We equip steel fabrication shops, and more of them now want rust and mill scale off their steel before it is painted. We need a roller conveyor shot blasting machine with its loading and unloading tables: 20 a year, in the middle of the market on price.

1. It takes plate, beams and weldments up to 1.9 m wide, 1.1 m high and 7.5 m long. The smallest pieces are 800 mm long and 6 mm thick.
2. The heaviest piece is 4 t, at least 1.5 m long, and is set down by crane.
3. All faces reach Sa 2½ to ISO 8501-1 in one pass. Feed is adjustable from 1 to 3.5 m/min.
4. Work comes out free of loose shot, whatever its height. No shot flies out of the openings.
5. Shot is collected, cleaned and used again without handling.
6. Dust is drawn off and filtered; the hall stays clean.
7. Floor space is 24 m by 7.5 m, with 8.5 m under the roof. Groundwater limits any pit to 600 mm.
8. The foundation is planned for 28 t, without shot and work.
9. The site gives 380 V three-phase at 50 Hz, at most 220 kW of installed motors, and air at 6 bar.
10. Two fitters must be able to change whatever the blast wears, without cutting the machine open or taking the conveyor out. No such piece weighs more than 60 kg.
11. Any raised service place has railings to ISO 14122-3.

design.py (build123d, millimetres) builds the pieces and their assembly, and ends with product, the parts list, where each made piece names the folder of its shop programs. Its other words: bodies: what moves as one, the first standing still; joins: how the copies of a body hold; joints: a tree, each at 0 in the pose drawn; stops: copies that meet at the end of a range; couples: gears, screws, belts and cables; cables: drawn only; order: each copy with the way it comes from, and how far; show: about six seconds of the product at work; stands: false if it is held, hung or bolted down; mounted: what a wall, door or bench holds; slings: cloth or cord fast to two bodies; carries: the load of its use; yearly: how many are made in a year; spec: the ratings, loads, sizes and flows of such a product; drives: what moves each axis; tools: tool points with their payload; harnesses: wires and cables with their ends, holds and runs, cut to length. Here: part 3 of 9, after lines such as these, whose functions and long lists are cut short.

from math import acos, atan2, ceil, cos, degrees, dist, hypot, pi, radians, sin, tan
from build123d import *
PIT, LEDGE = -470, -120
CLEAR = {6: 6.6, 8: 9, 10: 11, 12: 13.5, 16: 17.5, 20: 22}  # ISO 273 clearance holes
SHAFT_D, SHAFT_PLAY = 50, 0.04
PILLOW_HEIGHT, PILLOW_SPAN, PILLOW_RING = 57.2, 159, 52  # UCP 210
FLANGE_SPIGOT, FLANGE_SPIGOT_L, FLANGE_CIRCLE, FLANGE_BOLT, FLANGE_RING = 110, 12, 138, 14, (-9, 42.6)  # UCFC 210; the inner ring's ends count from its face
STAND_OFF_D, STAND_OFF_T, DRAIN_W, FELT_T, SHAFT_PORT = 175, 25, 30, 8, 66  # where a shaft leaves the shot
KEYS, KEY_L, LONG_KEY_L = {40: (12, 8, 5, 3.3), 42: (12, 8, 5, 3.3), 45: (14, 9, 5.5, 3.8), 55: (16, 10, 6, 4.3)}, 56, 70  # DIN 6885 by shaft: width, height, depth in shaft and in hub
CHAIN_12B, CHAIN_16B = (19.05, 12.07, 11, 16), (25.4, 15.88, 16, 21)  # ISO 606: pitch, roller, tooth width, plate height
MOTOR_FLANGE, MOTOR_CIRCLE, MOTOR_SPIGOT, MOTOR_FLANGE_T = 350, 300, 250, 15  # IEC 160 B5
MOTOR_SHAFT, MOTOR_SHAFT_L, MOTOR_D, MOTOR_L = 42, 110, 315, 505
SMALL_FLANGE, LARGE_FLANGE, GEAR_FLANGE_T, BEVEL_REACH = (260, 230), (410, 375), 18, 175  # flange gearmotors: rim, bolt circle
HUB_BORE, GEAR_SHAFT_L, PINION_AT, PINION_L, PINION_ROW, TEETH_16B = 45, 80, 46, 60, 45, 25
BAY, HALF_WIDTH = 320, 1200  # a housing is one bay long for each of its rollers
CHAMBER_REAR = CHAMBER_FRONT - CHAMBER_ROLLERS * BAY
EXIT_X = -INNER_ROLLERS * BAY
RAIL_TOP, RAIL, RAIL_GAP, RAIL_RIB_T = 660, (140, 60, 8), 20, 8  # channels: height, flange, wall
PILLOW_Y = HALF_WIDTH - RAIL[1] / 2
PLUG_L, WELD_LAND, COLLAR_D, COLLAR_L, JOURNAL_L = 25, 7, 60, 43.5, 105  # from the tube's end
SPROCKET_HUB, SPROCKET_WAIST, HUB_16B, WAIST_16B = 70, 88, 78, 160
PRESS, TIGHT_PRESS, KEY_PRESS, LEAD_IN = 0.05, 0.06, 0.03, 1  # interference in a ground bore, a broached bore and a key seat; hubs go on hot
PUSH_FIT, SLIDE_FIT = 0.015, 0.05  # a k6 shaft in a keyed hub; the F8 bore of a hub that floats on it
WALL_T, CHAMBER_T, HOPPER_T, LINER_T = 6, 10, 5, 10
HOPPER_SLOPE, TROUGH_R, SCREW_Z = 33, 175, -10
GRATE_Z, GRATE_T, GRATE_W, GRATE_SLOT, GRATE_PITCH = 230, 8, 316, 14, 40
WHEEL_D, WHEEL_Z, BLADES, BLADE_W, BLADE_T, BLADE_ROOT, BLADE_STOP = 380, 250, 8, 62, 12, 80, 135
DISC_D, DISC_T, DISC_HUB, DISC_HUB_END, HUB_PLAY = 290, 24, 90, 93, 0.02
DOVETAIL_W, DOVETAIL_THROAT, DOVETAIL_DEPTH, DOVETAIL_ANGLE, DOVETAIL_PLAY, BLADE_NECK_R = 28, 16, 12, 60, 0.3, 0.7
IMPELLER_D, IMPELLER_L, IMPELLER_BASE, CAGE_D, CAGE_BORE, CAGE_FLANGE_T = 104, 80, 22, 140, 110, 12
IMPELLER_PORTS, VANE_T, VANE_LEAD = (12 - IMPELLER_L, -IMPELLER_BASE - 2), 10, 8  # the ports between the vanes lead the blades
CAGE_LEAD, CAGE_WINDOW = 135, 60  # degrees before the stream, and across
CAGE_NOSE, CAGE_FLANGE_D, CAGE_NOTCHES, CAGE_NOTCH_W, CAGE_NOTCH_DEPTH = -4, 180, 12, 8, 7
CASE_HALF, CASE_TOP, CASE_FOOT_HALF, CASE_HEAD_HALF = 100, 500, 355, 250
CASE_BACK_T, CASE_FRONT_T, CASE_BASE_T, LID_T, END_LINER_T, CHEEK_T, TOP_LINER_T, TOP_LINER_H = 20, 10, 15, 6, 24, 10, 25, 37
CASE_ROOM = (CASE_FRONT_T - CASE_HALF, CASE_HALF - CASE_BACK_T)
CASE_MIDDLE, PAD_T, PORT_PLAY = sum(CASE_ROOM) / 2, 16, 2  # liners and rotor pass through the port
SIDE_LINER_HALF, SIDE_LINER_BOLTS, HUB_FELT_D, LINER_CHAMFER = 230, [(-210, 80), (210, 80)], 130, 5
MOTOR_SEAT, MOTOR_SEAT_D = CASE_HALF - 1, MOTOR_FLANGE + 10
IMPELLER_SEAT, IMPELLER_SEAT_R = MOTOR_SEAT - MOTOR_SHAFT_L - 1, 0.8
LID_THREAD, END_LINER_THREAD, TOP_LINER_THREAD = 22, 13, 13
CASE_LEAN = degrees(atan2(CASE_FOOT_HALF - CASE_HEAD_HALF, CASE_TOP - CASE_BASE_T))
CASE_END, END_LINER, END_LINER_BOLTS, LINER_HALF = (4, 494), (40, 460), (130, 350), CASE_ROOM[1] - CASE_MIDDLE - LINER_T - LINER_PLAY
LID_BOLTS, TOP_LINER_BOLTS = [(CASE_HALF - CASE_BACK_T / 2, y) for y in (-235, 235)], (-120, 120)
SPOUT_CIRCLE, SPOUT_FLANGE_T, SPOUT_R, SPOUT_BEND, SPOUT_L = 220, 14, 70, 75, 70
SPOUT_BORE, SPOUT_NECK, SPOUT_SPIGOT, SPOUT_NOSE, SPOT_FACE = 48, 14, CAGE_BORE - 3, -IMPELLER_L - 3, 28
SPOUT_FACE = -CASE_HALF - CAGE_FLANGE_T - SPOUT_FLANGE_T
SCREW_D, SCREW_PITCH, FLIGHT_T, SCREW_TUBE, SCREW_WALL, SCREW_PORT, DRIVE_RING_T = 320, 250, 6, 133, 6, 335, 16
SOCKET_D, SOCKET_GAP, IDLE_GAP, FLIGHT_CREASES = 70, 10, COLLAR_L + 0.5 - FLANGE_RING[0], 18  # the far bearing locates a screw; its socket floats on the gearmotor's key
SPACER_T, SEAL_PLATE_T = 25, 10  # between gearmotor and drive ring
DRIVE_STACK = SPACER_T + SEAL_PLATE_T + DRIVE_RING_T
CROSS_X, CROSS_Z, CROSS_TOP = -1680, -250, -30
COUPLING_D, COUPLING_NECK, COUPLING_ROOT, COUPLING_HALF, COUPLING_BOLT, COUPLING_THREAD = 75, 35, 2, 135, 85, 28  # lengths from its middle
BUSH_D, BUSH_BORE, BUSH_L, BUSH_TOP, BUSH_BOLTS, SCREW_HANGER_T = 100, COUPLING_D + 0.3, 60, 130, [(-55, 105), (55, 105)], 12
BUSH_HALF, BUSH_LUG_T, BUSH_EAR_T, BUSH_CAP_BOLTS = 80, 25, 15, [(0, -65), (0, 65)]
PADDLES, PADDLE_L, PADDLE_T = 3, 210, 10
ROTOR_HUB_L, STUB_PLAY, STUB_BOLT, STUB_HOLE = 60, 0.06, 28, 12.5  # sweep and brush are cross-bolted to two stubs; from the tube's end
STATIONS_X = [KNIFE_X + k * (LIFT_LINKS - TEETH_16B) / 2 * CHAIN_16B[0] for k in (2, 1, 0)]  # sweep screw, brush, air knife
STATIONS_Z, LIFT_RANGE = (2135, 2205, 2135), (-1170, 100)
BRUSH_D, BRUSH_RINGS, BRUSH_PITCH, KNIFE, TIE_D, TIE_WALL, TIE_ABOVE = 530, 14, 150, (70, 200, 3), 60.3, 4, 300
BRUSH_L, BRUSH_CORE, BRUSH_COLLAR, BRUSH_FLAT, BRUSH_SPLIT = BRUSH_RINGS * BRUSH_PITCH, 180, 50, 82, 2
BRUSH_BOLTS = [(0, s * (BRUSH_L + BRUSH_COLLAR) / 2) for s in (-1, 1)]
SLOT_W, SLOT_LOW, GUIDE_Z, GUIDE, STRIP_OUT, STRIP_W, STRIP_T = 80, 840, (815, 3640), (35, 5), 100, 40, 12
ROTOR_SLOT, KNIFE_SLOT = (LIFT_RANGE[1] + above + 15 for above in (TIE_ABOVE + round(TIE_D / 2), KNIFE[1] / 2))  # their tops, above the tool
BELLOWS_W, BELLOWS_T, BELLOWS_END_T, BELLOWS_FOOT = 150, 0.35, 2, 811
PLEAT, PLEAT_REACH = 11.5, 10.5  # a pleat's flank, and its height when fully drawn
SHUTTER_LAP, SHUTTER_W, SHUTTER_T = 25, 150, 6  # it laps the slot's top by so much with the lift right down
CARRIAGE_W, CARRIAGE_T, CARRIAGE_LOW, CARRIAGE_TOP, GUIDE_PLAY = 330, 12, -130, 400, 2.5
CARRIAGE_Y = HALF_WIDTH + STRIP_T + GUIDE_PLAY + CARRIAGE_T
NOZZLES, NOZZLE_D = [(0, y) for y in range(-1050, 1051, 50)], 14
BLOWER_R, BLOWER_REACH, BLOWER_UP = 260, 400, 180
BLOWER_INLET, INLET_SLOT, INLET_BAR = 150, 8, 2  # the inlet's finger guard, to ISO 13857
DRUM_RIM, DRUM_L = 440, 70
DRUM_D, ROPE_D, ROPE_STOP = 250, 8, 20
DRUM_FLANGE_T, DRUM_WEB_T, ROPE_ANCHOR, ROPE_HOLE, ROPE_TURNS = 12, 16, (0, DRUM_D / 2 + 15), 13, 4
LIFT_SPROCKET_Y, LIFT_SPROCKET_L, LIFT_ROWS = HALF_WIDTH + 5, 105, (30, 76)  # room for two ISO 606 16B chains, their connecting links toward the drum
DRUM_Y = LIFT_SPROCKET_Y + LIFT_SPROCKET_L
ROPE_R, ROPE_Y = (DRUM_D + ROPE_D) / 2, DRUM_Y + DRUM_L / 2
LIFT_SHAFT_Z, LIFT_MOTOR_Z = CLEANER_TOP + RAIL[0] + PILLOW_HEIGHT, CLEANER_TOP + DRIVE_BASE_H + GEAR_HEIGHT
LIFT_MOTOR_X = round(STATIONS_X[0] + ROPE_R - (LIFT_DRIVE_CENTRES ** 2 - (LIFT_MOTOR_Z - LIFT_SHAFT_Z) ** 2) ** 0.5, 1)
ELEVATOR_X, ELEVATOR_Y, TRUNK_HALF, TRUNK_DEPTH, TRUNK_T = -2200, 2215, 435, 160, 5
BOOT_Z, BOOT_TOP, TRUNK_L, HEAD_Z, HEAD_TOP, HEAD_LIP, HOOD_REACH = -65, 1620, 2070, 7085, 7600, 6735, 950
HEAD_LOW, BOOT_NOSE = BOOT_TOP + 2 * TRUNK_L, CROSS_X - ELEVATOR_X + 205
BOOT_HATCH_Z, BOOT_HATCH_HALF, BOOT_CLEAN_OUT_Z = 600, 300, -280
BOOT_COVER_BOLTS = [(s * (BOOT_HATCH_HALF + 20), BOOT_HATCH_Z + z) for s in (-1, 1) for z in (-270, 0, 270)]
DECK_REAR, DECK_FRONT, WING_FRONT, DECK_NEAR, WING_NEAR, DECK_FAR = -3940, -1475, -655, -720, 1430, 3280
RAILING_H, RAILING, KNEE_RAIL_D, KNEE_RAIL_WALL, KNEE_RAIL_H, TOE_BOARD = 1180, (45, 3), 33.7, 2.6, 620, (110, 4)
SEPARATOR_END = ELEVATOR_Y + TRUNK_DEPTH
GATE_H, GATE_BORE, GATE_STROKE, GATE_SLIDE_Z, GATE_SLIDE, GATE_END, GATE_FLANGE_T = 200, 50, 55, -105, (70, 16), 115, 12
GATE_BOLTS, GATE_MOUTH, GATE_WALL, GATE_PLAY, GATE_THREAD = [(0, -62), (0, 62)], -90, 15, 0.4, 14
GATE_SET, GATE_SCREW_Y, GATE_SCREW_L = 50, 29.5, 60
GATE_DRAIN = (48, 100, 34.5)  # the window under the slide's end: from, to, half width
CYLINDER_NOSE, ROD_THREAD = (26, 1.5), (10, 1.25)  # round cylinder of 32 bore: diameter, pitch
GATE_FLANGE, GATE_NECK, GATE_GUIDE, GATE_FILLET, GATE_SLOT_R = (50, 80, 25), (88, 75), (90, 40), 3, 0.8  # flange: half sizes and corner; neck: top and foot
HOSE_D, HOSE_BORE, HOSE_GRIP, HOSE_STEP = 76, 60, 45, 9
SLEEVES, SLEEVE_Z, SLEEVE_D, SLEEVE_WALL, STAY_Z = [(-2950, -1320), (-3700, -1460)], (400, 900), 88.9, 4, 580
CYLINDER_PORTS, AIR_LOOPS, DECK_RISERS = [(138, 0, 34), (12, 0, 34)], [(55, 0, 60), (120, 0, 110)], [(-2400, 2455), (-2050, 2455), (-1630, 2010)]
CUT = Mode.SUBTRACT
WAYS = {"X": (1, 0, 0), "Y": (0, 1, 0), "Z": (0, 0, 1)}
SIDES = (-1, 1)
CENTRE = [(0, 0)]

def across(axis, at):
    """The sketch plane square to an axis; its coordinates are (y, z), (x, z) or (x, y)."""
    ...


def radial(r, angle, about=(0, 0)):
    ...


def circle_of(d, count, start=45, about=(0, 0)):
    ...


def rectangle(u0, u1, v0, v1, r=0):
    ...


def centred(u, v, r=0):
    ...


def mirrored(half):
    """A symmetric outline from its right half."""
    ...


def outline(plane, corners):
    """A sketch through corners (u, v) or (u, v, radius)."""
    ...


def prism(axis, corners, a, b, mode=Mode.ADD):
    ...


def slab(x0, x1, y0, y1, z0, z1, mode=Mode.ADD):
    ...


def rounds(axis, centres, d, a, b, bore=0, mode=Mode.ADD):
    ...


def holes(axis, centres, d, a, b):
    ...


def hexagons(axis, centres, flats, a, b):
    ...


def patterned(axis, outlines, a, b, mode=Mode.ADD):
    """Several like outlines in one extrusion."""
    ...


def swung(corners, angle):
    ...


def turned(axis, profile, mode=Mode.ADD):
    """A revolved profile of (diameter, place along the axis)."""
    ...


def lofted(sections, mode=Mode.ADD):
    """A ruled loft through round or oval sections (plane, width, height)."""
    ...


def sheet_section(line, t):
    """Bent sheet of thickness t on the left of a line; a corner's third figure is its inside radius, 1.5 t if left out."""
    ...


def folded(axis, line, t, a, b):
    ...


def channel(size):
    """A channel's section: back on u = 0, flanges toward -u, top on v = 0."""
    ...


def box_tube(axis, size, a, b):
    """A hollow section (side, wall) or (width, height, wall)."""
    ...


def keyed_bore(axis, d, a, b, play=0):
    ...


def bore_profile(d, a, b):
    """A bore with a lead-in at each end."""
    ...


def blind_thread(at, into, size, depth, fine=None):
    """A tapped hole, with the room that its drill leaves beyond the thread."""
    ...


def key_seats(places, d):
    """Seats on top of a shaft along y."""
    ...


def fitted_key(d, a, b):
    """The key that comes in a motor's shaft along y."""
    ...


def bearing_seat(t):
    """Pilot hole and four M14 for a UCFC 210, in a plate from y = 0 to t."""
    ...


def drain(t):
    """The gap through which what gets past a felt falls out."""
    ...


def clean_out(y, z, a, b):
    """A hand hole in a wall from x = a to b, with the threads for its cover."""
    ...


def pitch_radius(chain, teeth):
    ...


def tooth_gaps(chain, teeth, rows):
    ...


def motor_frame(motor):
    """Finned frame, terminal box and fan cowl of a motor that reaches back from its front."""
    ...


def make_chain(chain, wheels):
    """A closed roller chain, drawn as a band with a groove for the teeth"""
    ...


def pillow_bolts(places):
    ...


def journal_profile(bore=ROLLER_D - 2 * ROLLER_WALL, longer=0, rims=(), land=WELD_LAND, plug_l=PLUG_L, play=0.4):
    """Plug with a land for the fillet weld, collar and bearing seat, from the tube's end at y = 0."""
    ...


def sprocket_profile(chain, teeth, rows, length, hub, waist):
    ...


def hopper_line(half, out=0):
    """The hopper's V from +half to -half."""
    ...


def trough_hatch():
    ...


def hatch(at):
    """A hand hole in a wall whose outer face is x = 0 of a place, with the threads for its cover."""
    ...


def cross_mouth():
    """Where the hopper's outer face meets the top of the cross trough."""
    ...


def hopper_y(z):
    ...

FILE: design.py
def make_wheel_back_plate():
    with BuildPart() as part:
        prism("X", mirrored([(CASE_FOOT_HALF + 20, CASE_BASE_T), (CASE_HEAD_HALF + 20, CASE_TOP)]), CASE_ROOM[1], CASE_HALF)
        holes("X", [(0, WHEEL_Z)], MOTOR_SPIGOT, CASE_ROOM[1], CASE_HALF)  # IEC 160 B5 bell
        holes("X", [(0, WHEEL_Z)], MOTOR_SEAT_D, MOTOR_SEAT, CASE_HALF)
        holes("X", circle_of(MOTOR_CIRCLE, 4, about=(0, WHEEL_Z)), 16, CASE_ROOM[1], CASE_HALF)
        holes("X", SIDE_LINER_BOLTS, CLEAR[10], CASE_ROOM[1], CASE_HALF)
        for x, y in LID_BOLTS:
            blind_thread((x, y, CASE_TOP), (0, 0, -1), 12, LID_THREAD)
    return part.part


def case_end(side):
    """The inner face of a housing's end is y = 0 of this place, with z up its slope."""
    return Pos(0, side * CASE_FOOT_HALF, CASE_BASE_T) * Rot(side * CASE_LEAN, 0, 0)


def make_wheel_case(spout_turn):
    """Front and both ends, folded from one plate. The spout's two bolts lie so that it points up."""
    t, flat = CASE_FRONT_T, 1.6 * CASE_FRONT_T
    with BuildPart() as part:
        prism("X", mirrored([(CASE_FOOT_HALF - flat, CASE_BASE_T), (CASE_HEAD_HALF - flat, CASE_TOP)]), -CASE_HALF, CASE_ROOM[0])
        for s in SIDES:
            plane, line = Plane(case_end(s)).offset(CASE_END[0]), [(CASE_ROOM[0], -s * 1.7 * t), (CASE_ROOM[0], 0), (CASE_ROOM[1], 0)]
            extrude(outline(plane, sheet_section(line[::s], t)), amount=CASE_END[1] - CASE_END[0], dir=plane.z_dir)
            with BuildSketch(Plane(case_end(s) * Rot(90, 0, 0))):
                with Locations(*((CASE_MIDDLE, z) for z in END_LINER_BOLTS)):
                    Circle(CLEAR[10] / 2)
            extrude(amount=t + 1, both=True, mode=CUT)
        holes("X", [(0, WHEEL_Z)], CAGE_D + 1, -CASE_HALF, CASE_ROOM[0])
        holes("X", SIDE_LINER_BOLTS, CLEAR[10], -CASE_HALF, CASE_ROOM[0])
        holes("X", circle_of(SPOUT_CIRCLE, 2, spout_turn, (0, WHEEL_Z)), 10, -CASE_HALF, CASE_ROOM[0])
    return part.part


def make_side_liner(hole):
    """It shields the housing's front or back, and is drawn out at the lid or the port; the end liners' cheeks cover its threads"""
    with BuildPart() as part:
        prism("X", rectangle(-SIDE_LINER_HALF, SIDE_LINER_HALF, 0, CASE_END[1], 5), 0, LINER_T)
        holes("X", [(0, WHEEL_Z)], hole, 0, LINER_T)
        holes("X", SIDE_LINER_BOLTS, 10, 0, LINER_T)
    return part.part


def make_front_liner():
    return make_side_liner(CAGE_D + 2)


def make_back_liner():
    return make_side_liner(DISC_HUB + 2)


def make_wheel_lid():
    with BuildPart() as part:
        folded("Y", mirrored([(-CASE_HALF - 10, -40), (-CASE_HALF - 10, 0)]), LID_T, -CASE_HEAD_HALF - 40, CASE_HEAD_HALF + 40)
        holes("Z", LID_BOLTS, CLEAR[12], 0, LID_T)
        holes("Z", [(CASE_MIDDLE, y) for y in TOP_LINER_BOLTS], CLEAR[10], 0, LID_T)
    return part.part


def end_liner_casting():
    """Its back lies on y = 0; two cheeks shield the housing's front and back beside the stream."""
    (low, high), inner = END_LINER, LINER_HALF - CHEEK_T
    prism("X", [(0, 8), (END_LINER_T, 8), (150, low, 20), (55, high, 20), (0, high)], -LINER_HALF, LINER_HALF)
    prism("Z", mirrored([(inner, END_LINER_T, 6), (inner, 160)]), 0, high, CUT)
    patterned("Z", [[(s * LINER_HALF, 0), (s * LINER_HALF, LINER_CHAMFER), (s * (LINER_HALF - LINER_CHAMFER), 0)] for s in SIDES], 0, high, CUT)


def make_end_liner():
    with BuildPart() as part:
        end_liner_casting()
        for z in END_LINER_BOLTS:
            blind_thread((0, 0, z), (0, 1, 0), 10, END_LINER_THREAD)
    return part.part


def top_liner_casting():
    prism("X", mirrored([(CASE_HEAD_HALF - 4, -TOP_LINER_H, 4), (CASE_HEAD_HALF - 4, 0)]), -LINER_HALF, LINER_HALF)
    prism("X", mirrored([(CASE_HEAD_HALF - 25, -TOP_LINER_H - 1), (CASE_HEAD_HALF - 70, -TOP_LINER_T, 60)]), -LINER_HALF, LINER_HALF, CUT)


def make_top_liner():
    with BuildPart() as part:
        top_liner_casting()
        for y in TOP_LINER_BOLTS:
            blind_thread((0, y, 0), (0, 0, -1), 10, TOP_LINER_THREAD)
    return part.part


def make_wheel_motor():
    """IEC 160 B5 motor on the face y = 0, its shaft toward +y."""
    with BuildPart() as part:
        turned("Y", [(0, 5), (MOTOR_SPIGOT - 0.05, 5), (MOTOR_SPIGOT - 0.05, 0), (MOTOR_FLANGE, 0), (MOTOR_FLANGE, -MOTOR_FLANGE_T), (0, -MOTOR_FLANGE_T)])
        motor_frame("Wheel motor")
        holes("Y", circle_of(MOTOR_CIRCLE, 4), 18.5, -MOTOR_FLANGE_T, 0)
        holes("Y", CENTRE, 55, -300, 5)
    return part.part


def make_wheel_motor_shaft():
    with BuildPart() as part:
        rounds("Y", CENTRE, 54.9, -299.9, MOTOR_SEAT - DISC_HUB_END)
        rounds("Y", CENTRE, MOTOR_SHAFT, 0, MOTOR_SHAFT_L)
        fitted_key(MOTOR_SHAFT, 15, MOTOR_SHAFT_L - 2)
        holes("Y", CENTRE, 16, MOTOR_SHAFT_L - 36, MOTOR_SHAFT_L)
    return part.part


def motor_bore(a, b):
    keyed_bore("X", MOTOR_SHAFT, a, b, HUB_PLAY)  # keyed hub 42


def dovetail(start, play=0, neck_r=0, turn=0, mode=Mode.ADD):
    """A blade's foot or its slot, out along z to the round end that the cutter leaves."""
    slope, end = 1 / tan(radians(DOVETAIL_ANGLE)), BLADE_STOP - DOVETAIL_W / 2 + play
    neck, depth = DOVETAIL_W / 2 - DOVETAIL_DEPTH * slope - play, DOVETAIL_DEPTH - play
    flank, plane = [(-1, neck + 2), (0, neck + 2), (0, neck, neck_r), (depth, neck + depth * slope)], Plane(Rot(turn, 0, 0)).offset(end)
    extrude(outline(plane, [*flank, *((x, -y, *r) for x, y, *r in flank[::-1])]), amount=start - end, dir=plane.z_dir, mode=mode)
    revolve(outline(plane, [(-1, 0), *flank, (depth, 0)]), Axis(plane.origin, WAYS["X"]), 180, mode=mode)


DISC_PROFILE = [(0, 0), (DISC_D - 2, 0), (DISC_D, 1), (DISC_D, DISC_T), (DISC_HUB + 10, DISC_T), (DISC_HUB, DISC_T + 5), (DISC_HUB, DISC_HUB_END - 1), (DISC_HUB - 2, DISC_HUB_END), (0, DISC_HUB_END)]


def make_wheel_disc():
    """The slots' straight throats clear the radius in each blade's neck."""
    half = DOVETAIL_THROAT / 2
    throat = mirrored([(half, BLADE_ROOT - 10), (half, BLADE_STOP - DOVETAIL_W / 2 + half, half)])
    with BuildPart() as part:
        turned("X", DISC_PROFILE)
        holes("X", CENTRE, 2 * BLADE_ROOT, 0, DOVETAIL_DEPTH)
        motor_bore(0, DISC_HUB_END)
        for k in range(BLADES):
            dovetail(BLADE_ROOT - 10, turn=360 * k / BLADES, mode=CUT)
        patterned("X", [swung(throat, 360 * k / BLADES) for k in range(BLADES)], 0, DOVETAIL_DEPTH / 2, CUT)
    return part.part


def make_blade():
    """Its foot slides out along the dovetail to the slot's end; raised edges keep the shot on its face."""
    half, edge, lip = BLADE_T / 2, 7, BLADE_T / 2 + 4
    side = [(0, lip), (-edge, lip), (-edge - 3, half, 2), (edge + 3 - BLADE_W, half, 2), (edge - BLADE_W, lip), (-BLADE_W, lip)]
    with BuildPart() as part:
        prism("Z", [*side, *((x, -y, *r) for x, y, *r in side[::-1])], BLADE_ROOT, WHEEL_D / 2)
        dovetail(BLADE_ROOT, DOVETAIL_PLAY, BLADE_NECK_R)
    return part.part


PLATE_D = 2 * BLADE_ROOT - 0.1
PLATE_PROFILE = [(0, 0), (PLATE_D, 0), (PLATE_D, DOVETAIL_DEPTH - LEAD_IN), (PLATE_D - 2 * LEAD_IN, DOVETAIL_DEPTH), (0, DOVETAIL_DEPTH)]


def make_centring_plate():
    with BuildPart() as part:
        turned("X", PLATE_PROFILE)
        motor_bore(0, DOVETAIL_DEPTH)
    return part.part


IMPELLER_MOUTH = [(74, -IMPELLER_L), (66, -IMPELLER_BASE, 2), (0, -IMPELLER_BASE)]


def impeller_port():
    """The room between two vanes, about the y axis."""
    half = radians(180 / BLADES)
    flank = [(r, (r * sin(half) - VANE_T / 2) / cos(half)) for r in (IMPELLER_D / 4, IMPELLER_D)]
    with BuildPart() as part:
        prism("X", [*flank, *((r, -z) for r, z in flank[::-1])], *IMPELLER_PORTS)
        fillet(part.edges().group_by(Axis.Y)[1], 2)
    return part.part


def impeller_socket(play):
    """The room for the end of the motor's shaft and its key; the cast keyway is deeper by its corner radius."""
    (width, _, _, room), r = KEYS[MOTOR_SHAFT], 2 * IMPELLER_SEAT_R
    with BuildPart() as part:
        rounds("X", CENTRE, MOTOR_SHAFT + play, IMPELLER_SEAT, 0)
        prism("X", mirrored([(width / 2, 0), (width / 2, MOTOR_SHAFT / 2 + room + r, r)]), IMPELLER_SEAT, 0)
        fillet(part.edges().group_by(Axis.X)[0], IMPELLER_SEAT_R)
    return part.part


def make_impeller(play=HUB_PLAY):
    port, socket = impeller_port(), impeller_socket(play)
    with BuildPart() as part:
        turned("X", [(0, 0), (IMPELLER_D, 0), (IMPELLER_D, -IMPELLER_L), *IMPELLER_MOUTH])
        add([Rot(VANE_LEAD + 360 * (k + 0.5) / BLADES, 0, 0) * port for k in range(BLADES)], mode=CUT)
        add(socket, mode=CUT)
        holes("X", CENTRE, CLEAR[16], -IMPELLER_BASE, 0)
    return part.part


def cage_window(mode):
    """It spans the window's angle at the middle of the cage's wall."""
    half, plane = (CAGE_D + CAGE_BORE) / 4 * sin(radians(CAGE_WINDOW / 2)), Plane(Rot(CAGE_LEAD - 180, 0, 0))
    extrude(outline(plane, rectangle(-BLADE_W, -14, -half, half, 6)), amount=CAGE_D, dir=plane.z_dir, mode=mode)


def make_control_cage():
    """A hook spanner turns it by the notches in its flange, to aim the stream."""
    rim, half, r = -CASE_HALF - CAGE_FLANGE_T, CAGE_NOTCH_W / 2, CAGE_FLANGE_D / 2
    notch = mirrored([(half, r - CAGE_NOTCH_DEPTH, half / 2), (half, r + 1)])
    with BuildPart() as part:
        turned("X", [(CAGE_BORE, CAGE_NOSE), (CAGE_D, CAGE_NOSE), (CAGE_D, -CASE_HALF, 0.5), (CAGE_FLANGE_D, -CASE_HALF), (CAGE_FLANGE_D, rim), (CAGE_BORE, rim)])
        cage_window(CUT)
        patterned("X", [swung(notch, CAGE_LEAD + 360 * k / CAGE_NOTCHES) for k in range(CAGE_NOTCHES)], rim, -CASE_HALF, CUT)
    return part.part


def spout_mouth():
    """The end of the spout's spigot, z pointing out of it."""
    return Pos(SPOUT_FACE - SPOUT_NECK, 0, SPOUT_R) * Rot(0, SPOUT_BEND, 0) * Pos(-SPOUT_L, 0, -SPOUT_R) * Rot(0, -90, 0)


def spout_pipe(d, mode=Mode.ADD, longer=0):
    with BuildSketch(across("X", SPOUT_FACE - SPOUT_NECK)) as neck:
        Circle(d / 2)
    revolve(neck.sketch, Axis((SPOUT_FACE - SPOUT_NECK, 0, SPOUT_R), WAYS["Y"]), SPOUT_BEND, mode=mode)
    with BuildSketch(Plane(spout_mouth()).offset(longer)) as mouth:
        Circle(d / 2)
    extrude(mouth.sketch, amount=-SPOUT_L - longer, mode=mode)


SPOUT_TIP = SPOUT_CIRCLE / 2 + 20
SPOUT_FLANGE = mirrored([(0, -84, 75), (SPOUT_TIP, -18, 12), (SPOUT_TIP, 18, 12), (0, 84, 75)])
SPOUT_THROAT = [(0, SPOUT_FACE - SPOUT_NECK), (SPOUT_BORE, SPOUT_FACE - SPOUT_NECK), (66, SPOUT_NOSE), (0, SPOUT_NOSE)]


def spout_body():
    """The flange's back falls from the parting toward both ears."""
    seat, ridge = SPOUT_FACE + SPOUT_FLANGE_T, SPOUT_FACE - SPOUT_NECK / 2
    prism("Z", [(seat, -SPOUT_TIP), (seat, SPOUT_TIP), (SPOUT_FACE - 1, SPOUT_TIP), (ridge, 0), (SPOUT_FACE - 1, -SPOUT_TIP)], -SPOUT_TIP, SPOUT_TIP)
    prism("X", SPOUT_FLANGE, ridge, seat, Mode.INTERSECT)
    turned("X", [(0, SPOUT_FACE - SPOUT_NECK), (HOSE_BORE, SPOUT_FACE - SPOUT_NECK), (HOSE_BORE, ridge - 4, 5), (HOSE_BORE + 26, SPOUT_FACE), (SPOUT_SPIGOT, seat),
                 (SPOUT_SPIGOT, SPOUT_NOSE), (0, SPOUT_NOSE)])
    spout_pipe(HOSE_BORE)


def make_feed_spout():
    """Its two ears clamp the cage's flange against the case."""
    with BuildPart() as part:
        spout_body()
        turned("X", SPOUT_THROAT, CUT)
        spout_pipe(SPOUT_BORE, CUT)
        holes("X", circle_of(SPOUT_CIRCLE, 2, 0), CLEAR[10], SPOUT_FACE, SPOUT_NOSE)
        holes("X", circle_of(SPOUT_CIRCLE, 2, 0), SPOT_FACE, SPOUT_FACE - SPOUT_NECK, SPOUT_FACE)
    return part.part


# ======== Shot gates, which hang under the bin's floor, and hoses
GATE_THROAT = [(0, 0), (70, 0), (GATE_BORE, GATE_SLIDE_Z + GATE_SLIDE[1]), (GATE_BORE, -GATE_H), (0, -GATE_H)]


def gate_slot(start):
    """The room for the slide; its rounded end lies beyond the open slide."""
    u, v = (size / 2 + GATE_PLAY for size in GATE_SLIDE)
    with BuildPart() as part:
        slab(start, GATE_END - GATE_WALL + 1, -u, u, GATE_SLIDE_Z - v, GATE_SLIDE_Z + v)
        fillet(part.edges().filter_by_position(Axis.X, start + 1, GATE_END), GATE_SLOT_R)
    return part.part

def gate_drain(low, mode=Mode.ADD):
    """Grit that gets past the slide falls out here"""
    start, end, half = GATE_DRAIN
    prism("Z", rectangle(start, end, -half, half, GATE_FILLET), low, GATE_SLIDE_Z - GATE_SLIDE[1] / 2 - GATE_PLAY, mode)


def gate_casting():
    (width, height), (wide, narrow), r = GATE_GUIDE, GATE_NECK, GATE_FILLET
    low, high, blend = GATE_SLIDE_Z - height / 2, GATE_SLIDE_Z + height / 2, 2 * r + 1
    prism("Z", centred(*GATE_FLANGE), -GATE_FLANGE_T, 0)
    turned("Z", [(0, 0), (wide + blend, 0), (wide + blend, -GATE_FLANGE_T), (wide, -GATE_FLANGE_T, r), (narrow, high, r), (narrow + blend, high),
                 (narrow + blend, low), (HOSE_BORE, low, r), (HOSE_BORE, -GATE_H, 2), (0, -GATE_H)])
    prism("X", rectangle(-width / 2, width / 2, low, high, r), GATE_MOUTH, GATE_END)
    turned("Z", GATE_THROAT, CUT)
    add(gate_slot(GATE_MOUTH), mode=CUT)
    gate_drain(low, CUT)


def make_gate_body():
    with BuildPart() as part:
        gate_casting()
        holes("X", [(0, GATE_SLIDE_Z)], CYLINDER_NOSE[0], GATE_END - GATE_WALL - 3, GATE_END)  # M26 x 1.5 for the cylinder's nose
        holes("X", [(s * GATE_SCREW_Y, GATE_SLIDE_Z) for s in SIDES], 8, GATE_END - GATE_WALL, GATE_END)  # the stop screw takes the side that the air lines leave free
        holes("Z", GATE_BOLTS, CLEAR[12], -GATE_FLANGE_T, 0)
    return part.part


def make_gate_slide():
    """The cylinder pushes it shut, toward the open mouth of its slot."""
    width, t = GATE_SLIDE
    with BuildPart() as part:
        prism("X", centred(width / 2, t / 2), -35, GATE_END - GATE_WALL)
        holes("Z", CENTRE, GATE_BORE, -t, t)
        blind_thread((GATE_END - GATE_WALL, 0, 0), (-1, 0, 0), ROD_THREAD[0], GATE_THREAD, ROD_THREAD[1])
    return part.part


def make_gate_cylinder():
    with BuildPart() as part:
        turned("X", [(12, -14), (CYLINDER_NOSE[0], -14), (CYLINDER_NOSE[0], 0), (40, 0), (40, 24), (36, 24), (36, 126), (40, 126), (40, 150), (0, 150), (0, 130), (32, 130),
                     (32, 115 - GATE_STROKE), (12, 115 - GATE_STROKE)])
        hexagons("Z", [port[:2] for port in CYLINDER_PORTS], 14, 16, CYLINDER_PORTS[0][2])
    return part.part


def make_gate_rod():
    with BuildPart() as part:
        turned("X", [(0, -27), (ROD_THREAD[0], -27), (ROD_THREAD[0], -15), (11.9, -15), (11.9, 115), (31.9, 115), (31.9, 130), (0, 130)])
    return part.part


def hose_planes(points):
    """Sections along a hose that runs straight off both spigots and takes each corner in the widest arc that fits."""
    points = [Vector(p) - Vector(points[0]) for p in points]
    legs = [b - a for a, b in zip(points, points[1:])]
    room = [leg.length / 2 - 10 for leg in legs]
    room[0], room[-1] = (legs[k].length - HOSE_GRIP - 5 for k in (0, -1))
    planes = [Plane(points[0], z_dir=legs[0])]
    for k, corner in enumerate(points[1:-1]):
        a, b, reach, side = legs[k].normalized(), legs[k + 1].normalized(), min(room[k:k + 2]), planes[-1].x_dir
        turn = a.get_angle(b)
        if turn > 0.01:
            pivot, count = Axis((0, 0, 0), a.cross(b)), ceil(turn / HOSE_STEP)
            spoke = a.cross(pivot.direction) * reach / tan(radians(turn / 2))
            for angle in (turn * n / count for n in range(count + 1)):
                planes.append(Plane(corner - a * reach - spoke + spoke.rotate(pivot, angle), side.rotate(pivot, angle), a.rotate(pivot, angle)))
    return [*planes, Plane(points[-1], planes[-1].x_dir, legs[-1])]


def make_hose(points):
    """A shot hose with a clip at each end."""
    planes = hose_planes(points)
    clip = [(0, HOSE_D), (14, HOSE_D), (15, HOSE_D + 4), (29, HOSE_D + 4), (30, HOSE_D)]
    with BuildPart() as part:
        lofted([*((planes[0].offset(z), d, d) for z, d in clip), *((at, HOSE_D, HOSE_D) for at in planes[1:-1]), *((planes[-1].offset(-z), d, d) for z, d in clip[::-1])])
        lofted([(at, HOSE_BORE, HOSE_BORE) for at in (planes[0].offset(-1), *planes[1:-1], planes[-1].offset(1))], CUT)
    return part.part


def make_hose_sleeve(low=SLEEVE_Z[0]):
    with BuildPart() as part:
        rounds("Z", CENTRE, SLEEVE_D, low, SLEEVE_Z[1], bore=SLEEVE_D - 2 * SLEEVE_WALL)
    return part.part


def make_sleeve_stay(sleeve):
    with BuildPart() as part:
        box_tube("Y", RAILING, SLEEVE_D / 2, -HALF_WIDTH - sleeve[1])
    return part.part


def make_short_sleeve_stay():
    return make_sleeve_stay(SLEEVES[0])


def make_long_sleeve_stay():
    return make_sleeve_stay(SLEEVES[1])


# ======== Screws and brush: about y, from the gearmotor's face at y = 0 to the bearing's face at the span
CROSS_START = -cross_mouth() - WALL_T - DRIVE_STACK
FEED_START = SEPARATOR_END + WALL_T + DRIVE_STACK
LONG_SPAN, CROSS_SPAN = DRIVE_STACK - EXIT_X + STAND_OFF_T, ELEVATOR_Y + TRUNK_DEPTH + STAND_OFF_T - CROSS_START
FEED_SPAN, BRUSH_SPAN, COUPLING_AT = FEED_START - DECK_NEAR + STAND_OFF_T, 2 * CARRIAGE_Y, DRIVE_STACK - CROSS_X
FLIGHT_START, SCREW_BORE = GEAR_SHAFT_L + 20, SCREW_TUBE - 2 * SCREW_WALL


def make_screw_tube(end, start=GEAR_SHAFT_L, bolt_holes=(), bolt=16):
    with BuildPart() as part:
        rounds("Y", CENTRE, SCREW_TUBE, start, end, bore=SCREW_BORE)
        if bolt_holes:
            holes("Z", bolt_holes, CLEAR[bolt], -SCREW_TUBE, SCREW_TUBE)
    return part.part


def make_entrance_screw_tube():
    return make_screw_tube(COUPLING_AT - COUPLING_NECK, bolt_holes=[(0, COUPLING_AT - COUPLING_BOLT)])


def make_long_screw_tube():
    return make_screw_tube(LONG_SPAN - IDLE_GAP, COUPLING_AT + COUPLING_NECK, [(0, COUPLING_AT + COUPLING_BOLT)])


def make_cross_screw_tube():
    return make_screw_tube(CROSS_SPAN - IDLE_GAP)


def make_feed_screw_tube():
    return make_screw_tube(FEED_SPAN - IDLE_GAP)


STUB_BOLTS = [(y, 0) for y in (GEAR_SHAFT_L + STUB_BOLT, BRUSH_SPAN - GEAR_SHAFT_L - STUB_BOLT)]


def make_sweep_tube(bolt_holes=()):
    with BuildPart() as part:
        add(make_screw_tube(BRUSH_SPAN - GEAR_SHAFT_L, bolt_holes=bolt_holes, bolt=12))
        holes("X", STUB_BOLTS, STUB_HOLE, -SCREW_TUBE, SCREW_TUBE)
    return part.part


def make_brush_tube():
    return make_sweep_tube([(x, CARRIAGE_Y + y) for x, y in BRUSH_BOLTS])


def rotor_hub_profile():
    plug = SCREW_BORE - 0.4
    return [(0, -ROTOR_HUB_L), (plug - 4, -ROTOR_HUB_L), (plug, 2 - ROTOR_HUB_L), (plug, WELD_LAND), (0, WELD_LAND)]


def make_rotor_hub():
    """Welded into the tube's end, y = 0, on the bench, where the rotor is then trued"""
    with BuildPart() as part:
        turned("Y", rotor_hub_profile())
        turned("Y", [(0, -ROTOR_HUB_L), *bore_profile(SOCKET_D, -ROTOR_HUB_L, WELD_LAND), (0, WELD_LAND)], CUT)
        holes("X", [(-STUB_BOLT, 0)], STUB_HOLE, -SCREW_TUBE, SCREW_TUBE)
    return part.part


def drive_stub_profile():
    """Outside its hub it is relieved, so that it draws out past rust."""
    d, free, seat, end = SOCKET_D - STUB_PLAY, SOCKET_D - 1, GEAR_SHAFT_L - WELD_LAND, GEAR_SHAFT_L + ROTOR_HUB_L
    return [(0, SOCKET_GAP), (free - 2, SOCKET_GAP), (free, SOCKET_GAP + 1), (free, seat - 2), (d, seat - 1), (d, end - 2), (d - 4, end), (0, end)]


def make_drive_stub():
    """Both stubs are drawn out through the wall's slot and the carriage"""
    with BuildPart() as part:
        turned("Y", drive_stub_profile())
        hub_bore(SOCKET_GAP, GEAR_SHAFT_L + ROTOR_HUB_L, play=SLIDE_FIT)
        holes("X", STUB_BOLTS[:1], STUB_HOLE, -SOCKET_D, SOCKET_D)
    return part.part


def idle_stub_profile():
    return journal_profile(SOCKET_D, GEAR_SHAFT_L - IDLE_GAP, land=2 * WELD_LAND, plug_l=ROTOR_HUB_L, play=STUB_PLAY)


def make_idle_stub():
    with BuildPart() as part:
        turned("Y", idle_stub_profile())
        holes("X", [(-STUB_BOLT, 0)], STUB_HOLE, -SOCKET_D, SOCKET_D)
    return part.part


def socket_profile():
    plug, land, end = SCREW_BORE - 0.4, GEAR_SHAFT_L - WELD_LAND, GEAR_SHAFT_L + PLUG_L
    return [(0, SOCKET_GAP), (SOCKET_D - 2, SOCKET_GAP), (SOCKET_D, SOCKET_GAP + 1), (SOCKET_D, land), (plug, land), (plug, end - 2), (plug - 4, end), (0, end)]


def hub_bore(a, b, d=HUB_BORE, play=0):
    turned("Y", [(0, a), *bore_profile(d + play, a, b), (0, b)], CUT)
    keyed_bore("Y", d, a, b, play)  # keyed hub 40, 45 or 55


def make_screw_socket():
    with BuildPart() as part:
        turned("Y", socket_profile())
        hub_bore(SOCKET_GAP, GEAR_SHAFT_L + PLUG_L, play=SLIDE_FIT)
    return part.part


def make_screw_journal():
    with BuildPart() as part:
        turned("Y", journal_profile(SCREW_BORE))
    return part.part


def coupling_blank():
    plug = SCREW_BORE - 0.4
    return [(d, y) for y, d in mirrored([(-COUPLING_HALF, 0), (-COUPLING_HALF, plug - 4), (2 - COUPLING_HALF, plug)])]


def make_screw_coupling():
    """It joins the long screw's two lengths; its hardened neck is the journal of the hanger bearing"""
    neck = [(COUPLING_NECK, SCREW_TUBE), (COUPLING_NECK, COUPLING_D + 2 * COUPLING_ROOT), (COUPLING_NECK - COUPLING_ROOT, COUPLING_D)]
    with BuildPart() as part:
        turned("Y", coupling_blank())
        turned("Y", [(d, y) for y, d in mirrored(neck)], CUT)
        for end in SIDES:
            for s in SIDES:
                blind_thread((0, end * COUPLING_BOLT, s * SCREW_BORE / 2), (0, 0, -s), 16, COUPLING_THREAD)
    return part.part


def make_paddle():
    """On the cross screw's end, it sweeps the shot sideways into the rising buckets"""
    with BuildPart() as part:
        slab(-PADDLE_T / 2, PADDLE_T / 2, -PADDLE_L, 0, SCREW_TUBE / 2, SCREW_D / 2)
    return part.part


def make_hanger_bush():
    """Upper half of the long screw's middle bearing. It hangs over the drop, where the shot has left the flights"""
    with BuildPart() as part:
        slab(-BUSH_L / 2, BUSH_L / 2, -BUSH_HALF, BUSH_HALF, 0, BUSH_D / 2)
        prism("X", mirrored([(BUSH_HALF, BUSH_D / 2), (BUSH_HALF, BUSH_TOP, 15)]), -BUSH_LUG_T, 0)
        holes("X", CENTRE, BUSH_BORE, -BUSH_L, BUSH_L)
        holes("X", BUSH_BOLTS, 12, -BUSH_LUG_T, 0)
        holes("Z", BUSH_CAP_BOLTS, 12, 0, BUSH_LUG_T)
    return part.part


def make_hanger_cap():
    """The lower half wears, and is changed with the screw in place"""
    with BuildPart() as part:
        rounds("X", CENTRE, BUSH_D, -BUSH_L / 2, BUSH_L / 2)
        slab(-BUSH_L / 2, BUSH_L / 2, -BUSH_HALF, BUSH_HALF, -BUSH_EAR_T, 0)
        holes("X", CENTRE, BUSH_BORE, -BUSH_L, BUSH_L)
        holes("Z", BUSH_CAP_BOLTS, CLEAR[12], -BUSH_EAR_T, 0)
        split(bisect_by=Plane.XY, keep=Keep.BOTTOM)
    return part.part


def make_screw_hanger():
    """A bridge across the hopper, under the grate. It carries the long screw's middle bearing"""
    low, top = SCREW_Z + SCREW_TUBE / 2 + 3, GRATE_Z - 20
    with BuildPart() as part:
        prism("X", mirrored([(hopper_y(low), low), (hopper_y(top - 30), top - 30), (hopper_y(top - 30) - 20, top)]), 0, SCREW_HANGER_T)
        holes("X", [(y, SCREW_Z + z) for y, z in BUSH_BOLTS], CLEAR[12], 0, SCREW_HANGER_T)
    return part.part


def make_flight(turns, left=False):
    """Sectional flighting about z, pressed to its pitch along radial creases."""
    step, radii = 360 / FLIGHT_CREASES, (SCREW_TUBE / 2 / cos(pi / FLIGHT_CREASES), SCREW_D / 2 - 0.2)
    section = [(radii[0], 0), (radii[1], 0), (radii[1], FLIGHT_T), (radii[0], FLIGHT_T)]
    creases = [[(*radial(r, -k * step if left else k * step), z + k * SCREW_PITCH / FLIGHT_CREASES) for r, z in section] for k in range(round(turns * FLIGHT_CREASES) + 1)]
    facets = [creases[0], creases[-1]]
    for (a, b, c, d), (e, f, g, h) in zip(creases, creases[1:]):
        facets += [(a, b, f), (a, f, e), (d, c, g), (d, g, h), (b, c, g, f), (a, d, h, e)]
    with BuildPart() as part:
        add(Solid(Shell([Face(Wire.make_polygon(corners)) for corners in facets])), clean=False)
    return part.part


def make_brush_half():
    """Half of a split nylon brush roll. A bolt at each collar goes through the tube into the other half. The bristles are drawn as discs"""
    half, end = BRUSH_L / 2, BRUSH_L / 2 + BRUSH_COLLAR
    with BuildPart() as part:
        rounds("Y", CENTRE, BRUSH_CORE, -end, end, bore=SCREW_TUBE)
        patterned("X", [rectangle(s * half, s * end, BRUSH_FLAT, BRUSH_D) for s in SIDES], -BRUSH_D, BRUSH_D, CUT)
        for bolt, d in zip(BRUSH_BOLTS, (CLEAR[12], 12)):
            holes("Z", [bolt], d, 0, BRUSH_FLAT)
        for k in range(BRUSH_RINGS):
            rounds("Y", CENTRE, BRUSH_D, k * BRUSH_PITCH + 3 - half, (k + 1) * BRUSH_PITCH - 3 - half, bore=BRUSH_CORE - 10)
        split(bisect_by=across("Z", BRUSH_SPLIT / 2))
    return part.part


def make_drive_ring():
    with BuildPart() as part:
        rounds("Y", CENTRE, LARGE_FLANGE[0], 0, DRIVE_RING_T, bore=SCREW_PORT)
        holes("Y", circle_of(LARGE_FLANGE[1], 4), 12, 0, DRIVE_RING_T)
    return part.part


def drive_disc(t, bore):
    rounds("Y", CENTRE, LARGE_FLANGE[0], 0, t, bore=bore)
    holes("Y", circle_of(LARGE_FLANGE[1], 4), CLEAR[12], 0, t)


def make_seal_plate():
    """It shuts the trough's end round the screw's socket"""
    with BuildPart() as part:
        drive_disc(SEAL_PLATE_T, SOCKET_D + 3)
    return part.part


def make_drive_spacer():
    """It holds a felt on the seal plate and the gearmotor clear of it"""
    with BuildPart() as part:
        drive_disc(SPACER_T, FLANGE_SPIGOT + 0.5)
        drain(SPACER_T)
    return part.part


def trough(top, a, b):
    folded("Y", mirrored([(TROUGH_R, top), (TROUGH_R, -TROUGH_R, TROUGH_R)]), HOPPER_T, a, b)


def trough_end(top):
    r = LARGE_FLANGE[0] / 2 + 10
    prism("Y", mirrored([(r, top), (r, -r, r)]), 0, WALL_T)
    holes("Y", CENTRE, SCREW_PORT, 0, WALL_T)


def make_cross_trough():
    with BuildPart() as part:
        trough(CROSS_TOP - CROSS_Z, -cross_mouth(), ELEVATOR_Y - TRUNK_DEPTH)
        prism("X", [(y, z - CROSS_Z, *r) for y, z, *r in hopper_line(HALF_WIDTH, HOPPER_T)], -2 * TROUGH_R, 2 * TROUGH_R, CUT)
    return part.part


def make_cross_trough_end():
    with BuildPart() as part:
        trough_end(CROSS_TOP - CROSS_Z)
    return part.part


def make_cross_trough_lid():
    with BuildPart() as part:
        slab(-TROUGH_R - 15, TROUGH_R + 15, cross_mouth() + 8, ELEVATOR_Y - TRUNK_DEPTH, 0, HOPPER_T)
        hatch(trough_hatch())
    return part.part


# ======== Brush lift; a carriage's outer face is y = 0 and its tool's axis z = 0
def make_lift_guide():
    side, t = GUIDE
    with BuildPart() as part:
        half = (GUIDE_Z[1] - GUIDE_Z[0]) / 2
        prism("Z", [(0, 0), (t, 0), (t, side), (t - side, side), (t - side, side - t), (0, side - t)], -half, half)
    return part.part


def make_bellows(length):
    """A pleated way cover with a stiffener in each fold. It lies on the wall over the slot, from its foot to the carriage, and shuts to a thirtieth of its length"""
    low, high, half = BELLOWS_END_T, length - BELLOWS_END_T, BELLOWS_W / 2
    flanks = 2 * ceil((high + LIFT_RANGE[1] - low) / PLEAT_REACH / 2)
    rise = (high - low) / flanks
    folds = [(k % 2 * (PLEAT ** 2 - rise ** 2) ** 0.5, low + k * rise) for k in range(flanks + 1)]
    with BuildPart() as part:
        prism("X", [*folds, *((y + BELLOWS_T, z) for y, z in folds[::-1])], -half, half)
        slab(-half, half, 0, STRIP_T, 0, low)
        slab(-half, half, 0, STRIP_T + GUIDE_PLAY, high, length)
    return part.part


def make_guide_strip():
    with BuildPart() as part:
        slab(-STRIP_W / 2, STRIP_W / 2, 0, STRIP_T, *GUIDE_Z)
    return part.part


def shutter(low, slot):
    """It travels with its tool between the guide strips, outside the wall, and covers the slot above the bellows at every height."""
    prism("Y", rectangle(-SHUTTER_W / 2, SHUTTER_W / 2, low + 1, slot - LIFT_RANGE[0] + SHUTTER_LAP, 3), 0, SHUTTER_T)


def make_rotor_shutter():
    with BuildPart() as part:
        shutter(-SOCKET_D, ROTOR_SLOT)
        holes("Y", CENTRE, SOCKET_D + 4, 0, SHUTTER_T)
        holes("Y", [(0, TIE_ABOVE)], TIE_D + 0.4, 0, SHUTTER_T)
    return part.part


def make_knife_shutter():
    width, height, t = KNIFE
    with BuildPart() as part:
        shutter(-height / 2 - t, KNIFE_SLOT)
        prism("Y", rectangle(-width / 2 - 0.2, width / 2 + 0.2, -height, height / 2 + 0.2, t), 0, SHUTTER_T, CUT)
    return part.part


def carriage():
    folded("X", [(0, CARRIAGE_LOW), (0, CARRIAGE_TOP), (ROPE_Y - CARRIAGE_Y + 35, CARRIAGE_TOP)], CARRIAGE_T, -80, 80)
    prism("Y", rectangle(-CARRIAGE_W / 2, CARRIAGE_W / 2, CARRIAGE_LOW, CARRIAGE_TOP - 45, 10), -CARRIAGE_T, 0)
    holes("Z", [(0, ROPE_Y - CARRIAGE_Y)], ROPE_HOLE, CARRIAGE_TOP, CARRIAGE_TOP + CARRIAGE_T)


def make_motor_carriage():
    with BuildPart() as part:
        carriage()
        holes("Y", CENTRE, SOCKET_D + 4, -CARRIAGE_T, 0)
        holes("Y", circle_of(SMALL_FLANGE[1], 4), 12, -CARRIAGE_T, 0)
    return part.part


def make_bearing_carriage():
    with BuildPart() as part:
        carriage()
        bearing_seat(-CARRIAGE_T)
    return part.part


def make_knife_carriage():
    with BuildPart() as part:
        carriage()
    return part.part


def make_blower_carriage():
    with BuildPart() as part:
        carriage()
        prism("Y", centred(KNIFE[0] / 2 - 5, KNIFE[1] / 2 - 5, 6), -CARRIAGE_T, 0, CUT)
        holes("Y", circle_of(SMALL_FLANGE[1], 4), 12, -CARRIAGE_T, 0)
    return part.part


def make_carriage_tie():
    with BuildPart() as part:
        rounds("Y", CENTRE, TIE_D, CARRIAGE_T - CARRIAGE_Y, CARRIAGE_Y - CARRIAGE_T, bore=TIE_D - 2 * TIE_WALL)
    return part.part


def make_air_knife():
    with BuildPart() as part:
        box_tube("Y", KNIFE, CARRIAGE_T - CARRIAGE_Y, CARRIAGE_Y - CARRIAGE_T)
        holes("Z", NOZZLES, NOZZLE_D, -KNIFE[1], 0)
    return part.part


def volute(r, step, mouth, reach):
    """A fan's spiral in three widening arcs; its outlet opens toward -u."""
    top, side, low = r - step, r, r + step
    return [(-reach, -low), (side, -low, side), (side, top, top), (2 * step - r, top, r - 2 * step), (2 * step - r, mouth - low), (-reach, mouth - low)]


def make_blower():
    """High-pressure blower about x, with its outlet flange toward -y"""
    with BuildPart() as part:
        prism("X", volute(BLOWER_R, 20, KNIFE[1], BLOWER_REACH), -45, 45)
        rounds("Y", [(0, -BLOWER_UP)], SMALL_FLANGE[0], -BLOWER_REACH, GEAR_FLANGE_T - BLOWER_REACH)
        motor_frame("Blower")
        prism("X", volute(BLOWER_R - 5, 20, KNIFE[1] - 10, BLOWER_REACH), -40, 40, CUT)
        with BuildSketch(across("X", 40)) as inlet:
            with GridLocations(INLET_SLOT + INLET_BAR, BLOWER_INLET / 2, BLOWER_INLET // (INLET_SLOT + INLET_BAR), 2):
                Rectangle(INLET_SLOT, BLOWER_INLET / 2 - INLET_BAR)
            Circle(BLOWER_INLET / 2, mode=Mode.INTERSECT)
        extrude(inlet.sketch, amount=5, dir=WAYS["X"], mode=CUT)
        holes("X", CENTRE, 38, -250, -40)
        holes("Y", circle_of(SMALL_FLANGE[1], 4, about=(0, -BLOWER_UP)), CLEAR[12], -BLOWER_REACH, GEAR_FLANGE_T - BLOWER_REACH)
    return part.part


def fan_wheel(axis, d, back, width, shaft, shaft_l):
    rounds(axis, CENTRE, shaft, back - shaft_l, back + 20)
    rounds(axis, CENTRE, d, back, back + 4)
    patterned(axis, [swung(rectangle(0.15 * d, 0.46 * d, 0.15 * d, 0.15 * d + 4), 36 * k) for k in range(10)], back + 4, back + width)
    rounds(axis, CENTRE, d, back + width, back + width + 3, bore=0.6 * d)


def make_blower_wheel():
    with BuildPart() as part:
        fan_wheel("X", 400, -32, 58, 37.9, 217.9)
    return part.part


LIFT_BEAM_BOLTS = pillow_bolts([x + ROPE_R - (CHAMBER_REAR + EXIT_X) / 2 for x in STATIONS_X])


def make_lift_beam():
    """A channel along each edge of the roof."""
    half = (CHAMBER_REAR - EXIT_X) / 2
    with BuildPart() as part:
        prism("X", channel(RAIL), -half, half)
        holes("Z", LIFT_BEAM_BOLTS, CLEAR[16], -RAIL[2], 0)
    return part.part


def make_lift_cross_beam():
    with BuildPart() as part:
        prism("Y", channel(RAIL), RAIL[1] - HALF_WIDTH, HALF_WIDTH - RAIL[1])
    return part.part


def hub_seat(shoulder, end):
    """The profile of a shaft's end from its bearing seat outward."""
    way = 1 if end > 0 else -1
    return [(SHAFT_D - SHAFT_PLAY, shoulder), (HUB_BORE + PRESS, shoulder), (HUB_BORE + PRESS, end - 2 * way), (HUB_BORE - 2, end), (0, end)]


LIFT_KEYS = (-DRUM_Y, ROPE_Y)  # the near key drives both sprocket and drum


def lift_shaft_profile():
    collar = PILLOW_Y - PILLOW_RING / 2 - 0.5
    half = [(55, collar), (SHAFT_D - SHAFT_PLAY, collar), *hub_seat(LIFT_SPROCKET_Y, DRUM_Y + DRUM_L)]
    return [*((d, -y) for d, y in half[::-1]), *half]


def make_lift_shaft():
    with BuildPart() as part:
        turned("Y", lift_shaft_profile())
        key_seats(LIFT_KEYS, HUB_BORE)
    return part.part


def drum_recesses():
    """The cast hollows on both sides of the web, with their draft."""
    web, mouth = DRUM_WEB_T / 2, DRUM_L / 2 + 10
    for s in SIDES:
        turned("Y", [(d, DRUM_L / 2 + s * y, r) for d, y, r in ((88, mouth, 0), (92, web, 6), (DRUM_D - 42, web, 6), (DRUM_D - 34, mouth, 0))], CUT)


def make_rope_drum():
    """The rope's end passes through the outer flange and is held there by its swaged stop."""
    with BuildPart() as part:
        rounds("Y", CENTRE, DRUM_RIM, 0, DRUM_L)
        rounds("Y", CENTRE, DRUM_RIM + 2, DRUM_FLANGE_T, DRUM_L - DRUM_FLANGE_T, DRUM_D, CUT)
        drum_recesses()
        hub_bore(0, DRUM_L)
        holes("Y", [ROPE_ANCHOR], ROPE_HOLE, DRUM_L - DRUM_FLANGE_T, DRUM_L)
    return part.part


def profile_16b(length, rows):
    return sprocket_profile(CHAIN_16B, TEETH_16B, rows, length, HUB_16B, WAIST_16B)


def make_sprocket(length, rows):
    with BuildPart() as part:
        turned("Y", profile_16b(length, rows))
        tooth_gaps(CHAIN_16B, TEETH_16B, rows)
        hub_bore(0, length)
    return part.part


def make_lift_sprocket():
    return make_sprocket(LIFT_SPROCKET_L, LIFT_ROWS)


def make_single_sprocket():
    return make_sprocket(PINION_L, [PINION_ROW])


def make_16b_chain(x, z):
    r = pitch_radius(CHAIN_16B, TEETH_16B)
    return make_chain(CHAIN_16B, [(0, 0, r), (x, z, r)])


def make_lift_chain():
    return make_16b_chain(STATIONS_X[1] - STATIONS_X[0], 0)


def make_lift_drive_chain():
    return make_16b_chain(LIFT_MOTOR_X - STATIONS_X[0] - ROPE_R, LIFT_MOTOR_Z - LIFT_SHAFT_Z)


# ======== Bucket elevator, about its own middle at floor level
TRUNK_ROOM = TRUNK_DEPTH - TRUNK_T


def boot_line():
    """The boot's outer face from the back of its floor round to the top of its nose."""
    return [(-TRUNK_HALF, PIT), (BOOT_NOSE - 100, PIT), (BOOT_NOSE, PIT + 100), (BOOT_NOSE, CROSS_TOP), (TRUNK_HALF, CROSS_TOP)]


def boot_hatch(lap=0):
    half = BOOT_HATCH_HALF + lap
    return rectangle(-half, half, BOOT_HATCH_Z - half, BOOT_HATCH_Z + half, 20)


def boot_side():
    prism("Y", [*boot_line(), (TRUNK_HALF, BOOT_TOP), (-TRUNK_HALF, BOOT_TOP)], 0, TRUNK_T)
    holes("Y", [(0, BOOT_Z)], SHAFT_PORT, 0, TRUNK_T)


def make_near_boot_side():
    """Pulley and buckets pass its hatch, and the belt is spliced there"""
    with BuildPart() as part:
        boot_side()
        holes("Y", [(CROSS_X - ELEVATOR_X, CROSS_Z)], 2 * TROUGH_R, 0, TRUNK_T)
        prism("Y", boot_hatch(), 0, TRUNK_T, CUT)
        holes("Y", BOOT_COVER_BOLTS, 8, 0, TRUNK_T)
    return part.part


def make_far_boot_side():
    with BuildPart() as part:
        boot_side()
        holes("Y", [(CROSS_X - ELEVATOR_X, CROSS_Z)], SHAFT_PORT, 0, TRUNK_T)
    return part.part


def make_boot_floor():
    with BuildPart() as part:
        folded("Y", [(-TRUNK_HALF, BOOT_TOP), *boot_line()], TRUNK_T, -TRUNK_ROOM, TRUNK_ROOM)
        clean_out(0, BOOT_CLEAN_OUT_Z, -TRUNK_HALF, TRUNK_T - TRUNK_HALF)
    return part.part
